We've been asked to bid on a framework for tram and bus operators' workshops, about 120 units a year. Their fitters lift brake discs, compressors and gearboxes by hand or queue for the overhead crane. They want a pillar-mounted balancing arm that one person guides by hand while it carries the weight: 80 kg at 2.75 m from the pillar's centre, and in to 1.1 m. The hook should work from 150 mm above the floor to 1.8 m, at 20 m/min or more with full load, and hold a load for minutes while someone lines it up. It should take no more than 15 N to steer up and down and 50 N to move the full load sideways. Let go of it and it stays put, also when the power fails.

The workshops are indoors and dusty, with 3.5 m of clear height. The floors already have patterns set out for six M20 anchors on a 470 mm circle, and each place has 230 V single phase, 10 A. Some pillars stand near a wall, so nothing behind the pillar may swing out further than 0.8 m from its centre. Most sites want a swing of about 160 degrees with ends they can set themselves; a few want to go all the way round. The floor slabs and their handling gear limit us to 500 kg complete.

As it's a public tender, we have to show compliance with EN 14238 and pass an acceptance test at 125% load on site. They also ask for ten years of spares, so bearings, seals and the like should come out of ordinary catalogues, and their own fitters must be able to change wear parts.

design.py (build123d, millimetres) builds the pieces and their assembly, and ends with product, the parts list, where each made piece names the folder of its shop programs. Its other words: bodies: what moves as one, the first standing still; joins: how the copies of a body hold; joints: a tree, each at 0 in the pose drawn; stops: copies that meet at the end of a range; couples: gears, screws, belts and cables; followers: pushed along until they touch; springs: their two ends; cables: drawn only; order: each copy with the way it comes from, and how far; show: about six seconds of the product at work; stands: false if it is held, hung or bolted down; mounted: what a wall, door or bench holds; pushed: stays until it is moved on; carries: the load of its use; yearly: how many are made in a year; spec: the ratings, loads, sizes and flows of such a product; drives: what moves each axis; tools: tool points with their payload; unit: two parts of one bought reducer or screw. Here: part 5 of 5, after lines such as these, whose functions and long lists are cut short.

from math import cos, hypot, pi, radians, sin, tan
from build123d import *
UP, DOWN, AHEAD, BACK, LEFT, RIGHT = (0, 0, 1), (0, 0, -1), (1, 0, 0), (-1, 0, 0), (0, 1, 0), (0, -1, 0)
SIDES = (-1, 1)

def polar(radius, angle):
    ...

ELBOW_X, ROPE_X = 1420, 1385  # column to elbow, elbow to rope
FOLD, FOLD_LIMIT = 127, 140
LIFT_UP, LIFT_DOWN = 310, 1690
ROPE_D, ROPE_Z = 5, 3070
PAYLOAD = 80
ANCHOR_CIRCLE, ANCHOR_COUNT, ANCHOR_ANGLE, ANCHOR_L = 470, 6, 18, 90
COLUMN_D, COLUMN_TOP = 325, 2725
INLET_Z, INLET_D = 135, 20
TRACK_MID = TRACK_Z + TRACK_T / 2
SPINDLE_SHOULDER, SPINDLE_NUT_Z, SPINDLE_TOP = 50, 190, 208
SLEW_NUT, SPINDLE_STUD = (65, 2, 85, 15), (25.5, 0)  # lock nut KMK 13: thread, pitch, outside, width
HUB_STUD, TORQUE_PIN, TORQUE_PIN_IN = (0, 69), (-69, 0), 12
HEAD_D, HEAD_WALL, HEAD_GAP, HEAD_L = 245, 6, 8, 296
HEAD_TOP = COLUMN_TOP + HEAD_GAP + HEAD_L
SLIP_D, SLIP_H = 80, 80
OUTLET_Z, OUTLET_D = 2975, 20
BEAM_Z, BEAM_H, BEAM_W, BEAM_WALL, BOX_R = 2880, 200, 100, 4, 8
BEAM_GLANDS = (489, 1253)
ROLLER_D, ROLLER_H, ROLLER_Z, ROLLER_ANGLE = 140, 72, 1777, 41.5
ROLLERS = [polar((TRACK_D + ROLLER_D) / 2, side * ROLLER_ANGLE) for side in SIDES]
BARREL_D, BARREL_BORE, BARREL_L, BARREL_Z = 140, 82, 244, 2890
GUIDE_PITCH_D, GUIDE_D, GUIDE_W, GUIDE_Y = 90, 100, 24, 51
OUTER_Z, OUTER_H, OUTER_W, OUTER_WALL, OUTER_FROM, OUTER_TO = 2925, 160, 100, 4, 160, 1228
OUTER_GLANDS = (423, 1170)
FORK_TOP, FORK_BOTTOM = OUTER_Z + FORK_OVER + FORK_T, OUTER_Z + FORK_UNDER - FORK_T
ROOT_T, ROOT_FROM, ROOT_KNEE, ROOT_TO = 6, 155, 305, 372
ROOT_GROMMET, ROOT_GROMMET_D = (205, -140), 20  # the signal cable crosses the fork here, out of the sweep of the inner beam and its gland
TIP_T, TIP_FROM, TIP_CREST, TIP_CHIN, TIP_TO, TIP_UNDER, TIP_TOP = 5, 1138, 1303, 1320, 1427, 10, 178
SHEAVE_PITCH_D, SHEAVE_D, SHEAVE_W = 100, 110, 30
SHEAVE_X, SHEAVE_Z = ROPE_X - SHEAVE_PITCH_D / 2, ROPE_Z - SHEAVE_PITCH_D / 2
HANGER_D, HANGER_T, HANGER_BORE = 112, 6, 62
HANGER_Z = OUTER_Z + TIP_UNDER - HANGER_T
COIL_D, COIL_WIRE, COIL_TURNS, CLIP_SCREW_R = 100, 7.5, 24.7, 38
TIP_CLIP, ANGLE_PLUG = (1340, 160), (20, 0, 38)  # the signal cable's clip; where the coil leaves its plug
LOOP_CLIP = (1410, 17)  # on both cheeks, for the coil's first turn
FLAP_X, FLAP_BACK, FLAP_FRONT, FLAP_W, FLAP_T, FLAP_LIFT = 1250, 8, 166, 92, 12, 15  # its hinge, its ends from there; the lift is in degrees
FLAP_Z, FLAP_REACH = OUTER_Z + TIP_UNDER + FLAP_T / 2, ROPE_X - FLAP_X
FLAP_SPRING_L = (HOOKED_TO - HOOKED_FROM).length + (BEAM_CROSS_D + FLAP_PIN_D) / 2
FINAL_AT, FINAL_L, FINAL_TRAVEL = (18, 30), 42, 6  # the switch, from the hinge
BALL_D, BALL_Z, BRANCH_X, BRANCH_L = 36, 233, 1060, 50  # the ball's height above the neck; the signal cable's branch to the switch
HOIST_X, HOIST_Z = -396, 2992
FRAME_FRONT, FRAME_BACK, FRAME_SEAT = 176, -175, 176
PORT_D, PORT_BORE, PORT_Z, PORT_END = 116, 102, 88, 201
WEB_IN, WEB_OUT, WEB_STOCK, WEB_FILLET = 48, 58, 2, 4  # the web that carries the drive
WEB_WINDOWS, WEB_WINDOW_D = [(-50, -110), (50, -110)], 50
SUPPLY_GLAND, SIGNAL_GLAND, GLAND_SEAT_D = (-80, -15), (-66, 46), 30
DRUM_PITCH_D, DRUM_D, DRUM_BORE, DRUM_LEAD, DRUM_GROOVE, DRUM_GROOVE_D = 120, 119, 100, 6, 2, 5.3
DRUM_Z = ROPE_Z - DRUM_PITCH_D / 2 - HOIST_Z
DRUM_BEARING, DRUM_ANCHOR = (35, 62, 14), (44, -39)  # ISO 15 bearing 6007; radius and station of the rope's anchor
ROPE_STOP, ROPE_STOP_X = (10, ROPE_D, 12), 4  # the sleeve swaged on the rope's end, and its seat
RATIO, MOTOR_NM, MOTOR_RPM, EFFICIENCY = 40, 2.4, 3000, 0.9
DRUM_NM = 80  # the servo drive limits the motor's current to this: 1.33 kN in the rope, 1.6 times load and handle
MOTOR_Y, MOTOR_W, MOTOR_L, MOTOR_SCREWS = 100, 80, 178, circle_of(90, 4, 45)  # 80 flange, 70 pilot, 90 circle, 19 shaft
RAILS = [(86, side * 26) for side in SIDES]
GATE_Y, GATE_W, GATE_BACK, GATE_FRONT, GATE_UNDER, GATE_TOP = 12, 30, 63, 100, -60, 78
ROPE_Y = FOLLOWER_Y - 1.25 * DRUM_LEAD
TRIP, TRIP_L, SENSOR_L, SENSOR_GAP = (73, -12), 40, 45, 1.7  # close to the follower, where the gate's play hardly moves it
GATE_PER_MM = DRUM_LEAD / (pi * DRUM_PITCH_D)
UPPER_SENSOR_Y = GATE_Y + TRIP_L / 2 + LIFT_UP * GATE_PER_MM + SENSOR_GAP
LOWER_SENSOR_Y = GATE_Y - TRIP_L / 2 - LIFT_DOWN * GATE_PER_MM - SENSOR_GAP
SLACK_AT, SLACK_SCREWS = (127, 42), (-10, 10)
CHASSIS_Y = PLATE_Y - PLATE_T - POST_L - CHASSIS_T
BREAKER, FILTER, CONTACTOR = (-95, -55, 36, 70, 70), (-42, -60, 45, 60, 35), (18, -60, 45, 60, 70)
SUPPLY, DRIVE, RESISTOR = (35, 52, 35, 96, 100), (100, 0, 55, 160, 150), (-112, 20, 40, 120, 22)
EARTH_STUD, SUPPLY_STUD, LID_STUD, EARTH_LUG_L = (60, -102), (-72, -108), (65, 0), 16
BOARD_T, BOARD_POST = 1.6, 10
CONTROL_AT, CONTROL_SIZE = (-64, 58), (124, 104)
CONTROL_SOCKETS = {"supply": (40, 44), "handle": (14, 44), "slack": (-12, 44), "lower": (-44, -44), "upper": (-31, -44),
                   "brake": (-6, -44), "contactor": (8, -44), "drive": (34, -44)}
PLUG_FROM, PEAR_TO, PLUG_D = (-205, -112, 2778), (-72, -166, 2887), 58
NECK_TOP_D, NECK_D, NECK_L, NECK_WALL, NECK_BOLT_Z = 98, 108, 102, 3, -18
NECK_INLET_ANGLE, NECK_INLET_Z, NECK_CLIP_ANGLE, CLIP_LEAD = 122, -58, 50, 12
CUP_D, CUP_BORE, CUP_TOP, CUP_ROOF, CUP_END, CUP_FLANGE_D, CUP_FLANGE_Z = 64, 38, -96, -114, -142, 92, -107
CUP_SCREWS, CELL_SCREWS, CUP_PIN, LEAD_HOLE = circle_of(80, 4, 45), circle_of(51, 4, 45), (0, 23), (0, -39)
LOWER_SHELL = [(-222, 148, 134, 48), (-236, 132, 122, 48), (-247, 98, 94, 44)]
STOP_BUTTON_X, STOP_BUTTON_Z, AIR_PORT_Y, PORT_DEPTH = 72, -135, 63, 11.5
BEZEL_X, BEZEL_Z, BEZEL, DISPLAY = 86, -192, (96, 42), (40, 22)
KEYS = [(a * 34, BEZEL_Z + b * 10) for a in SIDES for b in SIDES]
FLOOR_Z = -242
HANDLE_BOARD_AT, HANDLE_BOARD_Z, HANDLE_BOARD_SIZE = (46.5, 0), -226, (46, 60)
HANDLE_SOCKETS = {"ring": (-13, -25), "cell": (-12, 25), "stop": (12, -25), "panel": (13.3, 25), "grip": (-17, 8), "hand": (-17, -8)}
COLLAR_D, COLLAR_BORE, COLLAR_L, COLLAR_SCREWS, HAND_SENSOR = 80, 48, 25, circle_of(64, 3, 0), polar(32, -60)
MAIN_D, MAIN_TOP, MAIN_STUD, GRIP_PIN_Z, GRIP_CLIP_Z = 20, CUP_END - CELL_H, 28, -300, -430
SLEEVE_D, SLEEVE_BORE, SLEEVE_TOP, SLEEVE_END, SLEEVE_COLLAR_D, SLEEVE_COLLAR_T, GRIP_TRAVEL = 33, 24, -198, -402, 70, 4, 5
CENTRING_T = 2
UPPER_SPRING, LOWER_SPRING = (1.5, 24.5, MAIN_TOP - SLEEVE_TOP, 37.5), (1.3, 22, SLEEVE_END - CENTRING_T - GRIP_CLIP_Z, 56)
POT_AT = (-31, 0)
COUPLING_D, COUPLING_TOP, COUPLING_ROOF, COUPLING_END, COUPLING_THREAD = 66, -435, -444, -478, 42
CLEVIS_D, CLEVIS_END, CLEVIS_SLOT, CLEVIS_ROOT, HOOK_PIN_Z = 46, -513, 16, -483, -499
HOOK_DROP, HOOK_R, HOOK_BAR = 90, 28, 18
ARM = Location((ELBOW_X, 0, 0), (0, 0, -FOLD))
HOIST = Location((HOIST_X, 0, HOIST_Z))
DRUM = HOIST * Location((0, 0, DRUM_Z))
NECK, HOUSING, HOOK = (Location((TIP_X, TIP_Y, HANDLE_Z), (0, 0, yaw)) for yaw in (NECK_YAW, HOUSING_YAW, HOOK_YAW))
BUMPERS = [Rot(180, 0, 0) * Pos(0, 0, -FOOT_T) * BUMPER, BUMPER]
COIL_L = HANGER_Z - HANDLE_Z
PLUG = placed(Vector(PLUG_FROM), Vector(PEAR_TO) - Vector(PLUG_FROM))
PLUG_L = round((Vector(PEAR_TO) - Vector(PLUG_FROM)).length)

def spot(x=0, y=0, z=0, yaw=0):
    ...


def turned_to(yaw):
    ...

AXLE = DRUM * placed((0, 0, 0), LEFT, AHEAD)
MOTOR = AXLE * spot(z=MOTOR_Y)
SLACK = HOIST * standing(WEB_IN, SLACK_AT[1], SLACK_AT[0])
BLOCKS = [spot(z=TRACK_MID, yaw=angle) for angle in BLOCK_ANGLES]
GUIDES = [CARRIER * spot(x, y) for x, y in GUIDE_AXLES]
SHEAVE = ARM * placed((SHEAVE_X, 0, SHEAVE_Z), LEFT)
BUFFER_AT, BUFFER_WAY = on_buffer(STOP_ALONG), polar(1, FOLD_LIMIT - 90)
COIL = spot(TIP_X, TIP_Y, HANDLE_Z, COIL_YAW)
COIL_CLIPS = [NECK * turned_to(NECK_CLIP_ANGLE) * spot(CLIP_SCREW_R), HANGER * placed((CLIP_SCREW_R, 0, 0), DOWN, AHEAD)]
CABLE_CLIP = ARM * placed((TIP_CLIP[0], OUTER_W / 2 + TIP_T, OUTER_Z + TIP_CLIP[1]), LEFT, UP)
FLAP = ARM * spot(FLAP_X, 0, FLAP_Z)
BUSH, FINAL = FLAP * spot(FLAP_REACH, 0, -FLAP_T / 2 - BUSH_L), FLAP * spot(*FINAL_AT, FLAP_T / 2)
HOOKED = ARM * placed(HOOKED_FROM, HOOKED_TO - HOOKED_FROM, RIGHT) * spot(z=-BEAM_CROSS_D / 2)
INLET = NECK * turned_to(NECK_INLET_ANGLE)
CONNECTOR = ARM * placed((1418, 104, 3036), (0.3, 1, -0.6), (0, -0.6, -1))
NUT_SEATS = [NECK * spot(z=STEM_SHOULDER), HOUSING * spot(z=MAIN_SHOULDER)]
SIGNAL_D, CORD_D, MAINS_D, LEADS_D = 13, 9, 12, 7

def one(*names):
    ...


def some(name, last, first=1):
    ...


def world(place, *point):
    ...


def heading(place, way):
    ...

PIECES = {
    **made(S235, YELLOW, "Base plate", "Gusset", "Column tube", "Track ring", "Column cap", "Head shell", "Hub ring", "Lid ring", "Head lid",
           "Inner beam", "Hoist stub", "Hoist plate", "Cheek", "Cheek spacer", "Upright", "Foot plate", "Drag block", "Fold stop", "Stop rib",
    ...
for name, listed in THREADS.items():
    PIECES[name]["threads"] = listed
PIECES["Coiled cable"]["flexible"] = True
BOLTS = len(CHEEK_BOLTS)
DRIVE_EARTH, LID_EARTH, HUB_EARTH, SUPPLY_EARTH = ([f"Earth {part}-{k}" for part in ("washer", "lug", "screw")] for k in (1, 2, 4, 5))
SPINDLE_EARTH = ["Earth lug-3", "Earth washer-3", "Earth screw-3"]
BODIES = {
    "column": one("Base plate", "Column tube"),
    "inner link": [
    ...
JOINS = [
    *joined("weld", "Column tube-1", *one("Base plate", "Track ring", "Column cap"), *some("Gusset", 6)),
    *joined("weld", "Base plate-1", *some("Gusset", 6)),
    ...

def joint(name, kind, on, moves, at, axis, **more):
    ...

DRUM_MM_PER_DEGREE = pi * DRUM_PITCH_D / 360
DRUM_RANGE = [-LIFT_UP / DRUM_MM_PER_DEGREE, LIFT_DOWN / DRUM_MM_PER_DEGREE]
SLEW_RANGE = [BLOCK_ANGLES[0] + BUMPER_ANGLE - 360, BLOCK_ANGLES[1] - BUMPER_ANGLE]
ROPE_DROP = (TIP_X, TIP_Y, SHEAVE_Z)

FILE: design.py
JOINTS = [
    # The two blocks are clamped on the track where the site needs them; without them the slew is endless on its slip ring.
    joint("slew", "hinge", "column", "inner link", (0, 0, COLUMN_TOP + SPINDLE_SHOULDER), UP, range=SLEW_RANGE, holds_by=["Drag shoe-1", "Track ring-1"]),
    joint("slip ring", "hinge", "column", "slip ring", (0, 0, COLUMN_TOP + SPINDLE_TOP + SLIP_H / 2), UP),
    joint("elbow", "hinge", "inner link", "outer link", (ELBOW_X, 0, BARREL_Z), UP, range=[FOLD - FOLD_LIMIT, FOLD + FOLD_LIMIT], holds_by=["Elbow shoe-1", "Elbow pin-1"]),
    joint("rope carrier", "hinge", "outer link", "rope carrier", (ELBOW_X, 0, FORK_TOP), UP, lifts_off=True),
    joint("lift", "cord", "outer link", "handle stem", ROPE_DROP, DOWN, range=[-LIFT_UP, LIFT_DOWN]),
    joint("limit flap", "hinge", "outer link", "limit flap", world(FLAP, 0, 0, 0), heading(FLAP, RIGHT), range=[0, FLAP_LIFT]),
    joint("final plunger", "slide", "outer link", "final plunger", world(FINAL, 0, 0, 14), UP, range=[0, FINAL_TRAVEL]),
    joint("handle swivel", "hinge", "handle stem", "handle", world(HOUSING, 0, 0, CUP_ROOF), UP),
    joint("grip", "slide", "handle", "grip", world(HOUSING, 0, 0, GRIP_PIN_Z), UP, range=[-GRIP_TRAVEL, GRIP_TRAVEL]),
    joint("centring washer", "slide", "handle", "centring washer", world(HOUSING, 0, 0, SLEEVE_END - 6), UP, range=[-GRIP_TRAVEL, 0]),
    joint("pot plunger", "slide", "handle", "pot plunger", world(HOUSING, *POT_AT, FLOOR_Z + 15), UP, range=[-GRIP_TRAVEL, GRIP_TRAVEL]),
    joint("hook swivel", "hinge", "handle", "coupling", world(HOOK, 0, 0, COUPLING_ROOF), UP),
    joint("hook swing", "hinge", "coupling", "hook", world(HOOK, 0, 0, HOOK_PIN_Z), heading(HOOK, AHEAD), slack=True),
    joint("plug", "hinge", "inner link", "plug", PEAR_TO, heading(PLUG, UP), slack=True),
    joint("drum", "hinge", "inner link", "drum", world(DRUM, 0, 0, 0), LEFT, range=DRUM_RANGE),
    joint("rotor", "hinge", "inner link", "rotor", world(MOTOR, 0, 0, 0), LEFT),
    joint("gate", "slide", "inner link", "gate", world(DRUM, RAILS[0][0], GATE_Y, RAILS[0][1]), RIGHT, range=[-LIFT_UP * GATE_PER_MM, LIFT_DOWN * GATE_PER_MM]),
    joint("slack lever", "hinge", "inner link", "slack lever", world(SLACK, 0, 0, 12), RIGHT, range=[0, 12], holds_by="load"),
    joint("sheave", "hinge", "outer link", "sheave", world(SHEAVE, 0, 0, 0), heading(SHEAVE, UP)),
    *(joint(f"roller {k}", "hinge", "inner link", f"roller {k}", (x, y, TRACK_MID), UP) for k, (x, y) in enumerate(ROLLERS, 1)),
    *(joint(f"guide wheel {k}", "hinge", "rope carrier", f"guide wheel {k}", world(place, 0, 0, 0), UP) for k, place in enumerate(GUIDES, 1)),
]


def put(copies, way=UP, travel=60):
    return {"put": copies if isinstance(copies, list) else [copies], "from": list(way), "travel": travel}


def group(name, first, *steps):
    return {"group": name, "steps": [{"put": first if isinstance(first, list) else [first]}, *steps]}


def in_turn(way, travel, *copies):
    return [put(copy, way, travel) for copy in copies]


def bearing(name, k=1, parts=("inner ring", "outer ring")):
    return [f"{name} {part}-{k}" for part in parts]


CONE_AND_CUP, WASHERS = ("cone", "cup"), ("shaft washer", "housing washer")
ARM_AHEAD, ARM_LEFT, ARM_RIGHT = (heading(ARM, way) for way in (AHEAD, LEFT, RIGHT))
FRONT = heading(HOUSING, AHEAD)
ORDER = [  # Screws and nuts of the turning links, the hoist and the handle, and the threads of coupling and load cell, go in with thread-locker.
    {"put": ["Base plate-1"]}, put("Column tube-1"), put(some("Gusset", 6), UP, 2800), put("Track ring-1", UP, 1000), put("Column cap-1"),
    put(some("Anchor", 6), UP, 100), *in_turn(UP, 100, some("Anchor washer", 6), some("Anchor nut", 6)), put("Inlet grip-1", RIGHT),
    *in_turn(UP, 240, "Spindle-1", some("Spindle screw", 6)),

    group("hub", "Hub-1", put("Hub ring-1", DOWN, 80), put("Hub ring-2", UP, 80)),
    *(group(f"roller {k}", f"Roller-{k}", *in_turn(DOWN, 40, bearing("Roller", 2 * k - 1)), *in_turn(UP, 90, f"Roller spacer-{k}", bearing("Roller", 2 * k), f"Roller pin-{k}"),
            put(f"Roller clip-{k}", DOWN, 20)) for k in (1, 2)),
    group("foot", "Foot plate-1", put("Upright-1"),
          *(step for k, seat in enumerate(BUMPERS, 1) for step in in_turn(heading(seat, UP), 50, f"Bumper-{k}", some("Bumper screw", 2 * k, 2 * k - 1)))),
    group("drag block", "Drag block-1", *in_turn(AHEAD, 60, *one("Drag nut", "Slew drag screw")), *in_turn(BACK, 50, *one("Drag pad", "Slew drag spring", "Drag shoe"))),
    group("inner link", "Head shell-1", put("@hub", DOWN, 200), put("Lid ring-1"), put("Inner beam-1", AHEAD), put("Elbow barrel-1", AHEAD),
          *in_turn(BACK, 60, *one("Hoist stub", "Hoist plate")), *in_turn(LEFT, 60, *one("Fold stop", "Stop rib")), *in_turn(RIGHT, 60, "Fold stop-2", "Stop rib-2"),
          put("Buffer-1", (*BUFFER_WAY, 0)), put("Buffer-2", (BUFFER_WAY[0], -BUFFER_WAY[1], 0)), put(some("Gland", 2), DOWN), put("Outlet grip-1", RIGHT),
          *in_turn(DOWN, 120, *one("Slew cup", "Slew cone", "Slew seal", "Waist seal"), bearing("Elbow", 1, CONE_AND_CUP), "Elbow seal-1"),
          *in_turn(UP, 160, "Slew cup-2", "Torque pin-1", *HUB_EARTH, "Waist seal-2", bearing("Elbow", 2, CONE_AND_CUP), "Elbow seal-2", "Upper sleeve-1"),
          put("@foot", DOWN), put("Cheek-1", RIGHT), put(some("Cheek washer", BOLTS), RIGHT), put(some("Cheek bolt", BOLTS), RIGHT, 150),
          *in_turn(LEFT, 150, some("Cheek spacer", BOLTS), "Cheek-2", some("Cheek washer", 2 * BOLTS, BOLTS + 1), some("Cheek nut", BOLTS))),
    put("@inner link", UP, 1250), group("lid", "Head lid-1", *in_turn(DOWN, 20, *LID_EARTH)),
    *in_turn(UP, 160, "Slew cone-2", "Slew nut-1", *SPINDLE_EARTH, one("Slip ring core", "Slip ring case"), "@lid", some("Lid screw", 4)),
    # The rollers go on once the arm stands in its bearings, and are turned on their eccentrics until they bear on the track.
    *(put(f"@roller {k}", (*polar(1, side * ROLLER_ANGLE), 0), 100) for k, side in enumerate(SIDES, 1)), put(some("Roller screw", 2)),
    put("@drag block", AHEAD), put(some("Drag block screw", 2)),
    *(step for k, place in enumerate(BLOCKS, 1) for step in (put(f"Stop block-{k}", heading(place, AHEAD)), *in_turn(DOWN, 70, *(some(name, 2 * k, 2 * k - 1) for name in ("Block nut", "Block screw"))))),

    group("sheave", "Sheave-1", *in_turn(ARM_RIGHT, 60, bearing("Sheave"), "Sheave spacer-1"), *in_turn(ARM_LEFT, 60, "Sheave shim-1", bearing("Sheave", 2), "Sheave spacer-2")),
    *(group(f"guide wheel {k}", f"Guide wheel-{k}", put(bearing("Guide", 2 * k - 1), DOWN), *in_turn(UP, 60, f"Guide spacer-{3 * k - 1}", bearing("Guide", 2 * k))) for k in (1, 2)),
    group("rope carrier", "Rope carrier-1", put("Carrier pivot-1", DOWN),
          *in_turn(UP, 70, ["Guide spacer-1", "Guide spacer-4"], "@guide wheel 1", "@guide wheel 2", ["Guide spacer-3", "Guide spacer-6"], "Carrier strap-1", some("Guide screw", 2))),
    group("flap", "Limit flap-1", put("Flap cross pin-1", ARM_RIGHT, 100)),
    group("outer link", "Outer beam-1", put("Beam cross pin-1", ARM_RIGHT, 110), put(one("Root plate", "Tip cheek"), ARM_RIGHT), put(["Root plate-2", "Tip cheek-2"], ARM_LEFT),
          *in_turn(UP, 60, *one("Upper fork plate")), put("Lower fork plate-1", DOWN), put("Nose plate-1", ARM_AHEAD), put("Roof plate-1"),
          *in_turn(DOWN, 100, *one("Switch shelf", "Coil hanger"), some("Gland", 4, 3)), put("Root grommet-1", ARM_RIGHT), put("Root grommet-2", ARM_LEFT),
          {"put": ["Cable branch-1"], "path": [heading(ARM, (240, 0, 0)), [0, 0, -150]]},
          {**put("@flap", heading(ARM, (-polar(1, 50)[0], 0, -polar(1, 50)[1])), 200),
           "turn": {"at": world(ARM, ROPE_X - HANGER_D / 2, 0, HANGER_Z + HANGER_T), "axis": ARM_RIGHT, "angle": 50}},
          put("Flap pin-1", ARM_RIGHT), put("Flap pin-2", ARM_LEFT), put("Flap spring-1", heading(HOOKED, LEFT), 60), *in_turn(DOWN, 30, "Rope bush-1", some("Bush screw", 2)),
          {"put": ["Rope guard-1"], "path": [heading(ARM, (-200, 0, 5)), [0, 0, 150]]}, put(some("Guard screw", 2), ARM_AHEAD),
          {"put": ["@sheave"], "path": [heading(ARM, (-30, 0, 0)), heading(ARM, (-200, 0, 160))]},
          *in_turn(ARM_RIGHT, 130, *one("Sheave axle", "Axle cap", "Axle screw")), *in_turn(ARM_LEFT, 60, "Axle cap-2", "Axle screw-2"),
          *in_turn(UP, 160, "Switch nut-1", one("Final switch", "Final plunger"))),
    put("@outer link", heading(ARM, (1, 0.6, 0)), 300),
    *in_turn(UP, 330, "Elbow pin-1", some("Pin screw", 2)), *in_turn(DOWN, 70, *one("Lower sleeve", "Elbow nut", "Elbow cap"), some("Cap screw", 4)),
    *in_turn(UP, 70, "Pivot bush-1", "@rope carrier"),
    # The pin is washed free of oil through the shoe's bore.
    *in_turn(AHEAD, 70, *one("Elbow shoe", "Elbow drag spring", "Elbow pad", "Drag plate"), some("Drag plate screw", 2), "Drag nut-2", "Elbow drag screw-1"),

    group("gate", "Rope gate-1", put("Follower screw-1", AHEAD), put("Follower pin-1", BACK), put("Trip rod-1", RIGHT)),
    group("drum", "Drum-1", put(bearing("Drum"), RIGHT), put("@gate", AHEAD)),
    *(group(f"cover {k}", f"Hoist cover-{k}", put(some("Cover lug", 4 * k, 4 * k - 3), way), put(some("Cover insert", 4 * k - 2, 4 * k - 3), DOWN),
            put(some("Cover insert", 4 * k, 4 * k - 1), UP)) for k, way in ((1, LEFT), (2, RIGHT))),
    group("gear motor", one("Reducer case", "Reducer output", "Reducer input"),
          *in_turn(LEFT, 200, one("Motor stator", "Motor rotor", "Motor brake", "Motor encoder"), some("Motor screw", 4)), put("Clamp screw-1", DOWN, 70)),
    group("electrics", "Chassis-1", *in_turn(RIGHT, 180, *DRIVE_EARTH, *SUPPLY_EARTH, one("Breaker", "Mains filter", "Contactor", "Power supply", "Servo drive"),
                                             some("Unit screw", 10), some("Board post", 4), "Control board-1", some("Board screw", 4))),
    group("hoist", "Hoist frame-1",
          *in_turn(LEFT, 230, "@gear motor", some("Reducer screw", 4), *one("Limit sensor", "Sensor nut"),
                   "Braking resistor-1", some("Unit screw", 12, 11)),
          *in_turn(RIGHT, 180, one("Slack switch", "Slack lever"), some("Slack screw", 2), "@drum", *one("Drum washer", "Drum screw"), some("Tie rod", 5)),
          *in_turn(LEFT, 60, some("Rod washer", 5), some("Rod nut", 5)),
          # With the hoist under the head, the made-up rope is reeved stop first: through the bush, past the loosened guard, between the guide wheels and through
          # the gate's keyhole. The gate runs out past the plate's seat until the drum's slot is clear of the top rod; the dead turns are wound on before the plate is fitted.
          *in_turn(BACK, 200, *one("Rope stop", "Rope screw")),
          *in_turn(RIGHT, 180, "Bearing plate-1", some("Plate screw", 5), "Limit sensor-2", "Sensor nut-2", some("Chassis post", 4), "@electrics", some("Chassis screw", 4)),
          put("Hoist gland-1", DOWN), put("Signal socket-1", AHEAD)),
    put("@hoist", BACK, 100), put(some("Mount washer", 4), AHEAD, 45),
    *({"put": some("Mount bolt", k + 1, k), "path": [[40, 0, 0], [0, side * 250, 0]]} for k, side in zip((1, 3), SIDES)),
    put("@cover 1", RIGHT, 300), put("@cover 2", LEFT, 300),
    put([f"Cover screw-{k}" for k in (1, 2, 5, 6)], DOWN), put([f"Cover screw-{k}" for k in (3, 4, 7, 8)], UP),
    put(one("Mains plug", "Plug ring", "Mains socket"), DOWN, 40),
    *in_turn(BACK, 200, "Rear lid-1", some("Rear screw", 6)),

    group("upper shell", "Upper shell-1", put(some("Shell insert", 4), DOWN), put("Stop button-1", FRONT),
          put("Port plug-1", heading(HOUSING, RIGHT)), put("Release button-1", heading(HOUSING, LEFT)),
          *({"put": [nut], "path": [heading(HOUSING, way), [0, 0, -60]]} for nut, way in (("Stop nut-1", (-16, 0, 0)), ("Panel nut-5", (0, 12, 0)), ("Panel nut-6", (0, -12, 0))))),
    group("band", "Band-1", put(["Display-1", *some("Key", 4)], FRONT),
          *({"put": [f"Panel nut-{k}"], "path": [heading(HOUSING, (-18, 0, 0)), heading(HOUSING, (-4, -0.65 * y, 0)), [0, 0, 60]]} for k, (y, _) in enumerate(KEYS, 1))),
    group("lower shell", "Lower shell-1", put("Sensor collar-1", DOWN), put("Hand sensor-1", DOWN),
          *in_turn(UP, 50, some("Small insert", 4), some("Collar screw", 3), one("Pot case", "Pot plunger"), some("Pot screw", 2), "Handle board-1", some("Board screw", 6, 5))),
    group("stem", "Stem-1", put(one("Handle ring core", "Handle ring case"), DOWN, 110), put("Ring screw-1", FRONT)),
    group("neck", "Neck-1", put("Neck insert-1"), put("Neck gland-1", heading(INLET, AHEAD)), {"put": ["Gland nut-1"], "path": [heading(INLET, (-8, 0, 0)), [0, 0, -70]]}),
    group("load cell", "Load cell-1", put("Main shaft-1", DOWN), put("Cell clip-1", heading(HOUSING, BACK))),
    group("sleeve", "Grip sleeve-1", put("Ball bush-1"), put("Ball bush-2", DOWN)),
    group("handle", "Swivel cup-1", *in_turn(UP, 150, *one("Wear sleeve", "Ring pin"), "@stem"), *in_turn(DOWN, 60, bearing("Swivel", 1, WASHERS), "Bearing nut-1"),
          put("Nut pin-1", heading(NUT_SEATS[0], AHEAD)), *in_turn(UP, 200, "@upper shell", some("Cup screw", 4)),
          *in_turn(DOWN, 320, "@load cell", some("Cell screw", 4), "Upper grip spring-1", "@sleeve"),
          put("Grip pin-1", FRONT), *in_turn(DOWN, 320, "@band", "@lower shell", some("Shell screw", 4), *one("Grip", "Centring washer", "Lower grip spring")),
          *(put(f"Grip screw-{k}", heading(HOUSING, (0, side, 0))) for k, side in enumerate(SIDES, 1)),
          put("Grip clip-1", heading(HOUSING, BACK)), *in_turn(DOWN, 60, "Coupling-1", bearing("Hook", 1, WASHERS), "Bearing nut-2"), put("Nut pin-2", FRONT),
          *in_turn(DOWN, 60, *one("Clevis", "Hook")), *in_turn(heading(HOOK, AHEAD), 70, *one("Clevis pin", "Hook pin")), put("Hook clip-1", DOWN, 30),
          *in_turn(UP, 120, "@neck", *one("Rope eye", "Rope ball")), *in_turn(heading(NECK, AHEAD), 80, *one("Eye sleeve", "Eye bolt")), put("Neck screw-1", heading(NECK, LEFT))),
    # The coil is slipped over the rope, and bent aside by hand for its clips.
    {"put": ["Coiled cable-1"], "in_place": "threaded"}, put("Coil clip-2", DOWN, 12), put("Clip screw-2", DOWN, 12),
    put("@handle", DOWN, 100), put("Coil clip-1", heading(COIL_CLIPS[0], AHEAD), 1), put("Clip screw-1", UP, 12),
    *in_turn(ARM_RIGHT, 40, "Coil clip-3", "Clip screw-3"), *in_turn(ARM_LEFT, 40, ["Coil clip-4", "Cable clip-1"], some("Clip screw", 5, 4), "Coil connector-1"),
]


def station(body, place, point, way):
    return [body, world(place, *point), heading(place, tuple(Vector(way).normalized()))]


def cable(diameter, stations, finish="black rubber"):
    return {"d": diameter, "finish": finish, "through": stations}


def laid(body, place, radius, *corners):
    """Stations along straight runs between the corners, which are rounded to that radius."""
    points = [Vector(corner) for corner in corners]
    ways = [(b - a).normalized() for a, b in zip(points, points[1:])]
    stations = [station(body, place, tuple(points[0]), ways[0])]
    for corner, before, after in zip(points[1:], ways, ways[1:]):
        reach = radius * tan(radians(before.get_angle(after) / 2))
        middle = corner + (after - before).normalized() * (hypot(radius, reach) - radius)
        stations += [station(body, place, tuple(p), way) for p, way in ((corner - before * reach, before), (middle, before + after), (corner + after * reach, after))]
    return stations + [station(body, place, tuple(points[-1]), ways[-1])]


def wire(diameter, body, place, *corners, finish="black rubber"):
    return cable(diameter, laid(body, place, 3.2 * diameter, *corners), finish)


def terminal(unit, dx=0, dz=0):
    return unit[0] + dx, CHASSIS_Y - unit[4], unit[1] + dz


def socket(name):
    x, z = CONTROL_SOCKETS[name]
    return CONTROL_AT[0] + x, CHASSIS_Y - BOARD_POST - BOARD_T, CONTROL_AT[1] + z


def at_y(point, y):
    return point[0], y, point[2]


def bridge(diameter, start, end, y, finish="black rubber"):
    """A wire that arches from one terminal of the hoist's electrics to another."""
    return wire(diameter, "inner link", HOIST, start, at_y(start, y), at_y(end, y), end, finish=finish)


def handle_socket(name, z=HANDLE_BOARD_Z + BOARD_T):
    x, y = HANDLE_SOCKETS[name]
    return HANDLE_BOARD_AT[0] + x, HANDLE_BOARD_AT[1] + y, z


def on_drum(turns):
    """A station of the rope, so many turns before it leaves the drum."""
    (x, y), (dx, dy) = polar(DRUM_PITCH_D / 2, -90 - 360 * turns), polar(DRUM_PITCH_D / 2, -360 * turns)
    return station("inner link", AXLE, (x, y, ROPE_Y - DRUM_LEAD * turns), (dx, dy, DRUM_LEAD / (2 * pi)))


def on_guide(body, angle):
    return station(body, Location(GUIDES[0].position), (*polar(GUIDE_PITCH_D / 2, angle), 0), (*polar(1, angle - 90), 0))


def on_sheave(angle):
    x, z = polar(SHEAVE_PITCH_D / 2, angle)
    return station("outer link", ARM, (SHEAVE_X + x, 0, SHEAVE_Z + z), (z, 0, -x))


WORLD = Location()
BEAM_UNDER, OUTER_UNDER = BEAM_Z - BEAM_H / 2, OUTER_Z - OUTER_H / 2
ROPE = [
    *(station("inner link", AXLE, (x, y, DRUM_ANCHOR[1]), (*polar(1, angle), 0)) for x, y, angle in ((ROPE_STOP_X - ROPE_STOP[2], -DRUM_ANCHOR[0], 0), (34, -DRUM_ANCHOR[0], 0), (47, -38.5, 45), (57, -15, 75))),
    *(on_drum(k / 8) for k in range(61, -1, -1)), station("inner link", DRUM, (GATE_FRONT + 2, ROPE_Y, DRUM_PITCH_D / 2), AHEAD),
    station("inner link", HOIST, (PORT_END, ROPE_Y + 3, ROPE_Z - HOIST_Z), (1, 0.04, 0)),
    on_guide("inner link", 90), on_guide("rope carrier", 90 - FOLD / 2), on_guide("outer link", 90 - FOLD),
    on_sheave(90), on_sheave(45), on_sheave(0), station("handle stem", NECK, (0, 0, NECK_BOLT_Z + 62), DOWN)]
CLIP_REACH = COIL_D / 2 - CLIP_SCREW_R
ROOT_X, ROOT_Y, ROOT_Z = ROOT_GROMMET[0], OUTER_W / 2 + ROOT_T + 50, OUTER_Z + ROOT_GROMMET[1]
SIGNAL = [
    station("inner link", HOIST, (FRAME_FRONT + 27, *SIGNAL_GLAND), AHEAD),
    *(station("inner link", WORLD, point, way) for point, way in (
        ((-110, -108, 3012), (1, -0.6, -0.55)), ((60, -150, 2870), (1, 0, -0.9)), ((250, -125, 2715), (1, 0.25, -0.65)), ((410, -62, 2662), (1, 0.6, 0.15)))),
    *laid("inner link", WORLD, 45, (BEAM_GLANDS[0], 0, BEAM_UNDER - 38), (BEAM_GLANDS[0], 0, BEAM_Z - 10), (BEAM_GLANDS[1], 0, BEAM_Z - 10), (BEAM_GLANDS[1], 0, BEAM_UNDER - 45)),
    # A slack loop, 490 long, hangs under the elbow; the fold takes up 470 of it at most.
    station("inner link", WORLD, (1245, 0, 2650), (-0.4, -0.3, -1)), station("outer link", ARM, (275, -120, 2650), (0.5, 0.2, 1)),
    # Two grommets grip it in the root plates; on both sides it drops away before it comes under the folded inner beam.
    *laid("outer link", ARM, 45, (ROOT_X + 35, -ROOT_Y, ROOT_Z - 35), (ROOT_X, -ROOT_Y, ROOT_Z), (ROOT_X, ROOT_Y, ROOT_Z), (ROOT_X, ROOT_Y, ROOT_Z - 50)),
    station("outer link", ARM, (305, 70, 2665), (1, -0.5, 0)),
    *laid("outer link", ARM, 45, (OUTER_GLANDS[0], 0, OUTER_UNDER - 45), (OUTER_GLANDS[0], 0, OUTER_Z), (OUTER_GLANDS[1], 0, OUTER_Z), (OUTER_GLANDS[1], 0, OUTER_UNDER - 36)),
    *(station("outer link", ARM, point, way) for point, way in (((1158, 47, 2760), (-0.25, 1, 0)), ((1147, 92, 2815), UP), ((1200, 80, 3000), (0.6, -0.1, 0.8)))),
    station("outer link", CABLE_CLIP, (CLIP_REACH, 0, SIGNAL_D / 2 + 0.3), heading(CABLE_CLIP.inverse() * ARM, AHEAD)),
    station("outer link", CONNECTOR, (0, 0, 0), UP)]
COIL_TOP = COIL * turned_to(-360 * COIL_TURNS)
LOOP_Y, LOOP_Z = OUTER_W / 2 + TIP_T + COIL_WIRE / 2 + 0.3, OUTER_Z + LOOP_CLIP[1] - CLIP_REACH
FINAL_TOP = FLAP_Z + FLAP_T / 2 + FINAL_TRAVEL + 2 + FINAL_L
WINDOW_LEFT, WINDOW_RIGHT = WEB_WINDOWS
HUB_LUG = (EARTH_LUG_L, HUB_STUD[1], COLUMN_TOP + SPINDLE_NUT_Z + 3.4)
MOTOR_SOCKET_Z = DRUM_Z - MOTOR_W / 2 - 16

# Supply rails
#   230 V, 10 A: floor cable, slip ring, inline plug, breaker, filter, then the 24 V supply, and by the contactor the servo drive.
#   Earth: from the slip ring to studs on the spindle and on the hub, which is welded into the arm, and by a strap to the lid;
#     from the hoist's cord to a stud on the chassis, and from a second one to filter and drive.
#   24 V, 2.5 A: supply to control board; from there the brake (0.5 A), the contactor's coil (0.15 A), the sensors, and by the signal cable the handle (0.2 A).
#   5 V, 0.3 A: a regulator on each board.
# Motor (4.8 A, held to 4.4 A by the drive's own current limit, so that the rope pulls 1.6 times its load at most),
#   encoder and braking resistor: servo drive, each by a cable of its own. Drive and handle board talk to the control board by RS-485.
# Stop button: one contact feeds relay K1 from 24 V, the other takes relay K2 to ground, so no single short in the signal cable bridges both.
#   Their force-guided contacts in series feed the contactor, the brake and the drive's two safe-torque-off inputs, and are read back.
# Final limit: its contact in the tip lies in K1's feed, on the signal cable's branch and seventh core. The handle's release button bridges it while held,
#   and the controller then only lowers. K1 also drops when the controller stops pulsing. Brake: relay K3, held by the drive's own brake contact.
# Upper limit, and lower limit in series with the slack switch: wired to the drive's travel inhibits, and read by the control board.
# Load cell, potentiometer, hand sensor, keys and display: handle board, then slip ring, coiled cable and signal cable.
CABLES = [
    cable(ROPE_D, ROPE, "stainless steel"),
    cable(SIGNAL_D, SIGNAL),
    cable(MAINS_D, [*(station("column", WORLD, point, way) for point, way in (
        ((400, -45, MAINS_D / 2), (-0.5, -0.85, 0)), ((325, -160, 32), (-0.65, -0.7, 0.3)), ((175, -265, 90), (-1, -0.35, 0.3)), ((60, -265, 122), (-1, 0.55, 0.25)))),
        *laid("column", WORLD, 70, (0, -COLUMN_D / 2 - 12, INLET_Z), (0, 0, INLET_Z), (0, 0, COLUMN_TOP + SPINDLE_TOP + 10))]),
    cable(LEADS_D, [station("inner link", WORLD, (0, -SLIP_D / 2, OUTLET_Z), RIGHT), station("inner link", WORLD, (0, -HEAD_D / 2 - 4, OUTLET_Z), RIGHT),
              station("inner link", WORLD, (-12, -172, 2945), (-0.45, -0.5, -0.75)), station("plug", PLUG, (0, 0, PLUG_L), DOWN)], "#7a3b2a plastic"),
    cable(CORD_D, [station("plug", PLUG, (0, 0, 0), DOWN), station("inner link", WORLD, (-300, -76, 2762), (-1, 0.35, -0.03)),
                   station("inner link", WORLD, (-440, -27, 2756), (-1, 0.35, 0)),
                   *laid("inner link", HOIST, 29, (*SUPPLY_GLAND, -FRAME_SEAT - 28), (*SUPPLY_GLAND, -134), (BREAKER[0], -150, -134), (BREAKER[0], -150, BREAKER[1] - BREAKER[3] / 2))]),
    cable(COIL_WIRE, [station("outer link", CONNECTOR, ANGLE_PLUG, AHEAD), *(station("outer link", ARM, point, way) for point, way in (
                          ((1390, 92, 2925), (-0.7, -0.55, -0.45)), ((1318, 0, 2908), RIGHT), ((1365, -LOOP_Y - 3, 2924), (1, -0.2, 0.2)), ((LOOP_CLIP[0], -LOOP_Y, LOOP_Z), AHEAD),
                          ((1462, 0, LOOP_Z), LEFT), ((LOOP_CLIP[0], LOOP_Y, LOOP_Z), BACK), ((1382, 57, HANGER_Z - COIL_WIRE / 2), (-1, -0.3, 0)))),
                      station("outer link", COIL_TOP, (COIL_D / 2, 0, COIL_L - COIL_WIRE / 2), LEFT)]),
    cable(COIL_WIRE, [station("handle stem", COIL, (COIL_D / 2, 0, COIL_WIRE / 2), LEFT), station("handle stem", INLET, (76, -22, 1), (0.85, 0.45, -0.25)),
                      station("handle stem", INLET, (102, -4, -30), (0, 0.15, -1)), station("handle stem", INLET, (75, 0, NECK_INLET_Z), BACK),
                      station("handle stem", INLET, (22, 0, NECK_INLET_Z), BACK)]),
    bridge(6, terminal(BREAKER, 0, 22), terminal(FILTER, -10, -20), -215, "grey plastic"),
    bridge(6, terminal(FILTER, 10, -20), terminal(CONTACTOR, -8, -20), -215, "grey plastic"),
    bridge(6, terminal(CONTACTOR, 10, -20), terminal(DRIVE, -14, -66), -285, "grey plastic"),
    bridge(5, terminal(FILTER, 5, 20), terminal(SUPPLY, 0, -32), -240, "grey plastic"),
    wire(3, "inner link", HOIST, terminal(FILTER, -12, -10), at_y(terminal(FILTER, -12, -10), -165), (-30, -165, -112), (10, -125, -112),
         (EARTH_STUD[0] - EARTH_LUG_L - 10, CHASSIS_Y - 3.4, EARTH_STUD[1]), (EARTH_STUD[0] - EARTH_LUG_L, CHASSIS_Y - 3.4, EARTH_STUD[1]), finish="green plastic"),
    wire(3, "inner link", HOIST, (BREAKER[0], -150, -104), (BREAKER[0] + 20, -150, -104), (SUPPLY_STUD[0] + 48, -135, SUPPLY_STUD[1]),
         (SUPPLY_STUD[0] + 42, CHASSIS_Y - 3.4, SUPPLY_STUD[1]), (SUPPLY_STUD[0] + EARTH_LUG_L, CHASSIS_Y - 3.4, SUPPLY_STUD[1]), finish="green plastic"),
    wire(3, "inner link", WORLD, (0, SLIP_D / 2, OUTLET_Z), (0, HUB_STUD[1], OUTLET_Z), (36, HUB_STUD[1], OUTLET_Z - 20), (36, HUB_STUD[1], HUB_LUG[2]), HUB_LUG, finish="green plastic"),
    wire(3, "inner link", WORLD, HUB_LUG, (50, HUB_STUD[1], HUB_LUG[2]), (LID_STUD[0], 50, HEAD_TOP - 40), (LID_STUD[0], 50, HEAD_TOP - 3.4), (LID_STUD[0], EARTH_LUG_L, HEAD_TOP - 3.4),
         finish="green plastic"),
    wire(3, "column", spot(z=COLUMN_TOP + SPINDLE_TOP + 2.2), (0, 20, 0), (0, 34, 0), (SPINDLE_STUD[0], 34, 0), (SPINDLE_STUD[0], EARTH_LUG_L, 0), finish="green plastic"),
    bridge(4, terminal(SUPPLY, 0, 32), socket("supply"), -230, "red plastic"),
    bridge(4, socket("contactor"), terminal(CONTACTOR, 0, 20), -200, "red plastic"),
    bridge(6, socket("drive"), terminal(DRIVE, -14, 10), -280, "#7a4fa0 plastic"),
    wire(8, "inner link", HOIST, socket("handle"), at_y(socket("handle"), -160), (-20, -160, 140), (-20, -84, 140), (60, -84, 100), (128, *SIGNAL_GLAND), (FRAME_FRONT - 9, *SIGNAL_GLAND)),
    wire(8, "inner link", HOIST, (DRIVE[0] - 16, -200, -DRIVE[3] / 2), (DRIVE[0] - 16, -200, -132), (WINDOW_RIGHT[0], -60, -132), (WINDOW_RIGHT[0], 40, WINDOW_RIGHT[1] - 8),
         (WINDOW_RIGHT[0], 100, WINDOW_RIGHT[1] - 8), (0, MOTOR_Y + 110, -100), (0, MOTOR_Y + 110, MOTOR_SOCKET_Z), finish="orange plastic"),
    wire(6, "inner link", HOIST, (DRIVE[0] + 4, -170, -DRIVE[3] / 2), (DRIVE[0] + 4, -170, -128), (95, -80, -128), (WINDOW_RIGHT[0] + 10, 20, WINDOW_RIGHT[1] + 6),
         (WINDOW_RIGHT[0] + 10, 100, WINDOW_RIGHT[1] + 6), (70, MOTOR_Y + 164, DRUM_Z), (36, MOTOR_Y + 164, DRUM_Z), finish="green plastic"),
    wire(5, "inner link", HOIST, (DRIVE[0] - 18, -140, -DRIVE[3] / 2), (DRIVE[0] - 18, -140, -124), (70, -122, -142), (20, -70, -142), (WINDOW_LEFT[0] + 10, 10, WINDOW_LEFT[1] - 8),
         (WINDOW_LEFT[0] + 10, 110, WINDOW_LEFT[1] - 8), (RESISTOR[0], 110, -20), (RESISTOR[0], WEB_OUT + RESISTOR[4], -20), finish="white plastic"),
    wire(4, "inner link", HOIST, socket("brake"), at_y(socket("brake"), -140), (-146, -140, -2), (-146, -20, -2), (WINDOW_LEFT[0] - 10, 10, WINDOW_LEFT[1] + 8),
         (WINDOW_LEFT[0] - 10, 100, WINDOW_LEFT[1] + 8), (-8, MOTOR_Y + 130, -70), (-8, MOTOR_Y + 130, MOTOR_SOCKET_Z)),
    wire(3.5, "inner link", HOIST, socket("upper"), at_y(socket("upper"), -150), (-146, -150, 12), (-146, -10, 12), (WINDOW_LEFT[0], 20, WINDOW_LEFT[1] + 14),
         (WINDOW_LEFT[0], 112, WINDOW_LEFT[1] + 14), (TRIP[0], 112, -54), (TRIP[0], 112, DRUM_Z + TRIP[1]), (TRIP[0], UPPER_SENSOR_Y + SENSOR_L, DRUM_Z + TRIP[1])),
    wire(3.5, "inner link", HOIST, socket("lower"), at_y(socket("lower"), -133), (-146, -133, 26), (-146, -95, 26), (-90, -95, -26), (TRIP[0], -95, DRUM_Z + TRIP[1]),
         (TRIP[0], LOWER_SENSOR_Y - SENSOR_L, DRUM_Z + TRIP[1])),
    wire(3.5, "inner link", HOIST, socket("slack"), at_y(socket("slack"), -140), (-74, -140, 130), (-74, -40, 130), (SLACK_AT[0] - 8, -40, 90), (SLACK_AT[0] - 8, -40, SLACK_AT[1]), (SLACK_AT[0] - 8, WEB_IN - 20, SLACK_AT[1])),
    wire(3.5, "outer link", ARM * spot(FLAP_X, FINAL_AT[1]), (FINAL_AT[0], 0, FINAL_TOP), (FINAL_AT[0], 0, FINAL_TOP + 16), (-10, 0, FINAL_TOP + 16), (-10, 0, 2980),
         (-120, -FINAL_AT[1], OUTER_Z + SIGNAL_D / 2 + 5), (BRANCH_X - FLAP_X, -FINAL_AT[1], OUTER_Z + SIGNAL_D / 2 + 5)),
    wire(3, "handle", HOUSING, (0, -30, -82), (*LEAD_HOLE, -82), (*LEAD_HOLE, -176), handle_socket("ring", -200), handle_socket("ring")),
    wire(2.5, "handle", HOUSING, (CUP_D / 2, 0, -154), (44, 0, -154), handle_socket("cell", -185), handle_socket("cell"), finish="white plastic"),
    wire(2.5, "handle", HOUSING, (STOP_BUTTON_X - 22, 0, STOP_BUTTON_Z), (40, 0, STOP_BUTTON_Z), (50, -20, -170), handle_socket("stop", -205), handle_socket("stop"), finish="red plastic"),
    wire(2, "handle", HOUSING, (0, AIR_PORT_Y - 5 - PORT_DEPTH, STOP_BUTTON_Z), (0, 38, STOP_BUTTON_Z), (26, 32, -142), (50, 12, -170), handle_socket("stop", -196), handle_socket("stop"), finish="blue plastic"),
    wire(2, "handle", HOUSING, (BEZEL_X - 11, 0, BEZEL_Z), (56, 0, BEZEL_Z), handle_socket("panel", -208), handle_socket("panel"), finish="grey plastic"),
    *(wire(1.5, "handle", HOUSING, (BEZEL_X - 20, y, z), (59, y, z), (56, 0.4 * y, -205), handle_socket("panel", -214), handle_socket("panel"), finish="blue plastic") for y, z in KEYS),
    wire(2, "handle", HOUSING, (POT_AT[0], 7, -225), (POT_AT[0], 24, -222), (10, 24, -214), handle_socket("grip", -212), handle_socket("grip")),
    wire(2, "handle", HOUSING, (*HAND_SENSOR, LOWER_SHELL[-1][0]), (*HAND_SENSOR, -212), handle_socket("hand", -212), handle_socket("hand")),
]

product = {
    "name": "Pillar-mounted folding-arm servo balancer",
    "yearly": 120,
    "pieces": PIECES,
    "bodies": BODIES,
    "joins": JOINS,
    "joints": JOINTS,
    "stops": [
        *({"joint": "slew", "at": at, "between": [f"Bumper-{k}", f"Stop block-{k}"]} for k, at in enumerate(SLEW_RANGE, 1)),
        *({"joint": "limit flap", "at": at, "between": one("Limit flap", name)} for at, name in ((0, "Coil hanger"), (FLAP_LIFT, "Switch shelf"))),
        {"joint": "centring washer", "at": 0, "between": one("Centring washer", "Main shaft")},
        *({"joint": "elbow", "at": FOLD + side * FOLD_LIMIT, "between": [f"Root plate-{k}", f"Buffer-{3 - k}"]} for k, side in enumerate(SIDES, 1)),
        *({"joint": "grip", "at": side * GRIP_TRAVEL, "between": one("Grip sleeve", "Grip pin")} for side in SIDES)],
    "couples": [
        {"follows": "lift", "drive": "drum", "ratio": DRUM_MM_PER_DEGREE, "drum": "Drum-1"},
        {"follows": "rope carrier", "drive": "elbow", "ratio": -0.5, "cable": True},
        {"follows": "rotor", "drive": "drum", "ratio": RATIO, "between": one("Reducer input", "Reducer output"), "unit": True},
        {"follows": "gate", "drive": "drum", "ratio": DRUM_LEAD / 360, "between": one("Follower pin", "Drum")}],
    "followers": [{"joint": "pot plunger", "between": one("Pot plunger", "Grip sleeve"), "toward": 1},
                  {"joint": "final plunger", "between": one("Final plunger", "Limit flap"), "toward": -1},
                  {"joint": "centring washer", "between": one("Centring washer", "Grip sleeve"), "toward": 1},
                  {"joint": "slip ring", "between": one("Slip ring case", "Torque pin"), "pushed": True}],
    "drives": [{"joint": "drum", "by": one("Motor stator", "Motor rotor"), "rated": min(DRUM_NM, MOTOR_NM * RATIO * EFFICIENCY), "peak": DRUM_NM,
                "speed": MOTOR_RPM / RATIO * 6, "brake": True}],
    "tools": [{"on": "Hook-1", "at": world(HOOK, 0, 0, HOOK_PIN_Z - HOOK_DROP - HOOK_R + HOOK_BAR / 2), "payload_kg": PAYLOAD}],
    "springs": [
        {"copy": "Upper grip spring-1", "from": ["grip", world(HOUSING, 0, 0, SLEEVE_TOP)], "to": ["handle", world(HOUSING, 0, 0, SLEEVE_TOP + UPPER_SPRING[2])]},
        {"copy": "Lower grip spring-1", "from": ["handle", world(HOUSING, 0, 0, GRIP_CLIP_Z)], "to": ["centring washer", world(HOUSING, 0, 0, SLEEVE_END - CENTRING_T)]},
        {"copy": "Flap spring-1", "from": ["outer link", world(HOOKED, 0, 0, 0)], "to": ["limit flap", world(HOOKED, 0, 0, FLAP_SPRING_L)]},
        {"copy": "Coiled cable-1", "from": ["handle stem", world(COIL, 0, 0, 0)], "to": ["outer link", world(COIL, 0, 0, COIL_L)]}],
    "cables": CABLES,
    "order": ORDER,
    "show": [
        {"move": {"slew": -25, "elbow": 115}, "seconds": 1.6},
        {"move": {"grip": -4, "drum": 1300, "handle swivel": 60}, "seconds": 1.6},
        {"move": {"grip": 4, "drum": 250, "hook swivel": 90}, "seconds": 1.4},
        {"move": {"grip": 0, "slew": -110, "elbow": 190}, "seconds": 1.8},
        {"move": {"grip": -4, "drum": 1000, "handle swivel": -40}, "seconds": 1.2},
        {"move": {"grip": 0, "drum": 0, "slew": 0, "elbow": 0, "handle swivel": 0, "hook swivel": 0}, "seconds": 2}],
    "carries": [{"on": ["Hook-1"], "newtons": round(PAYLOAD * 9.81)}],
    "stands": False,
    "mounted": ["Base plate-1", *some("Anchor", ANCHOR_COUNT)],
    "spec": {"grams": 400000, "volts": 230, "watts": 900, "mates": [["Base plate-1", f"PCD {ANCHOR_CIRCLE}"]]},
}
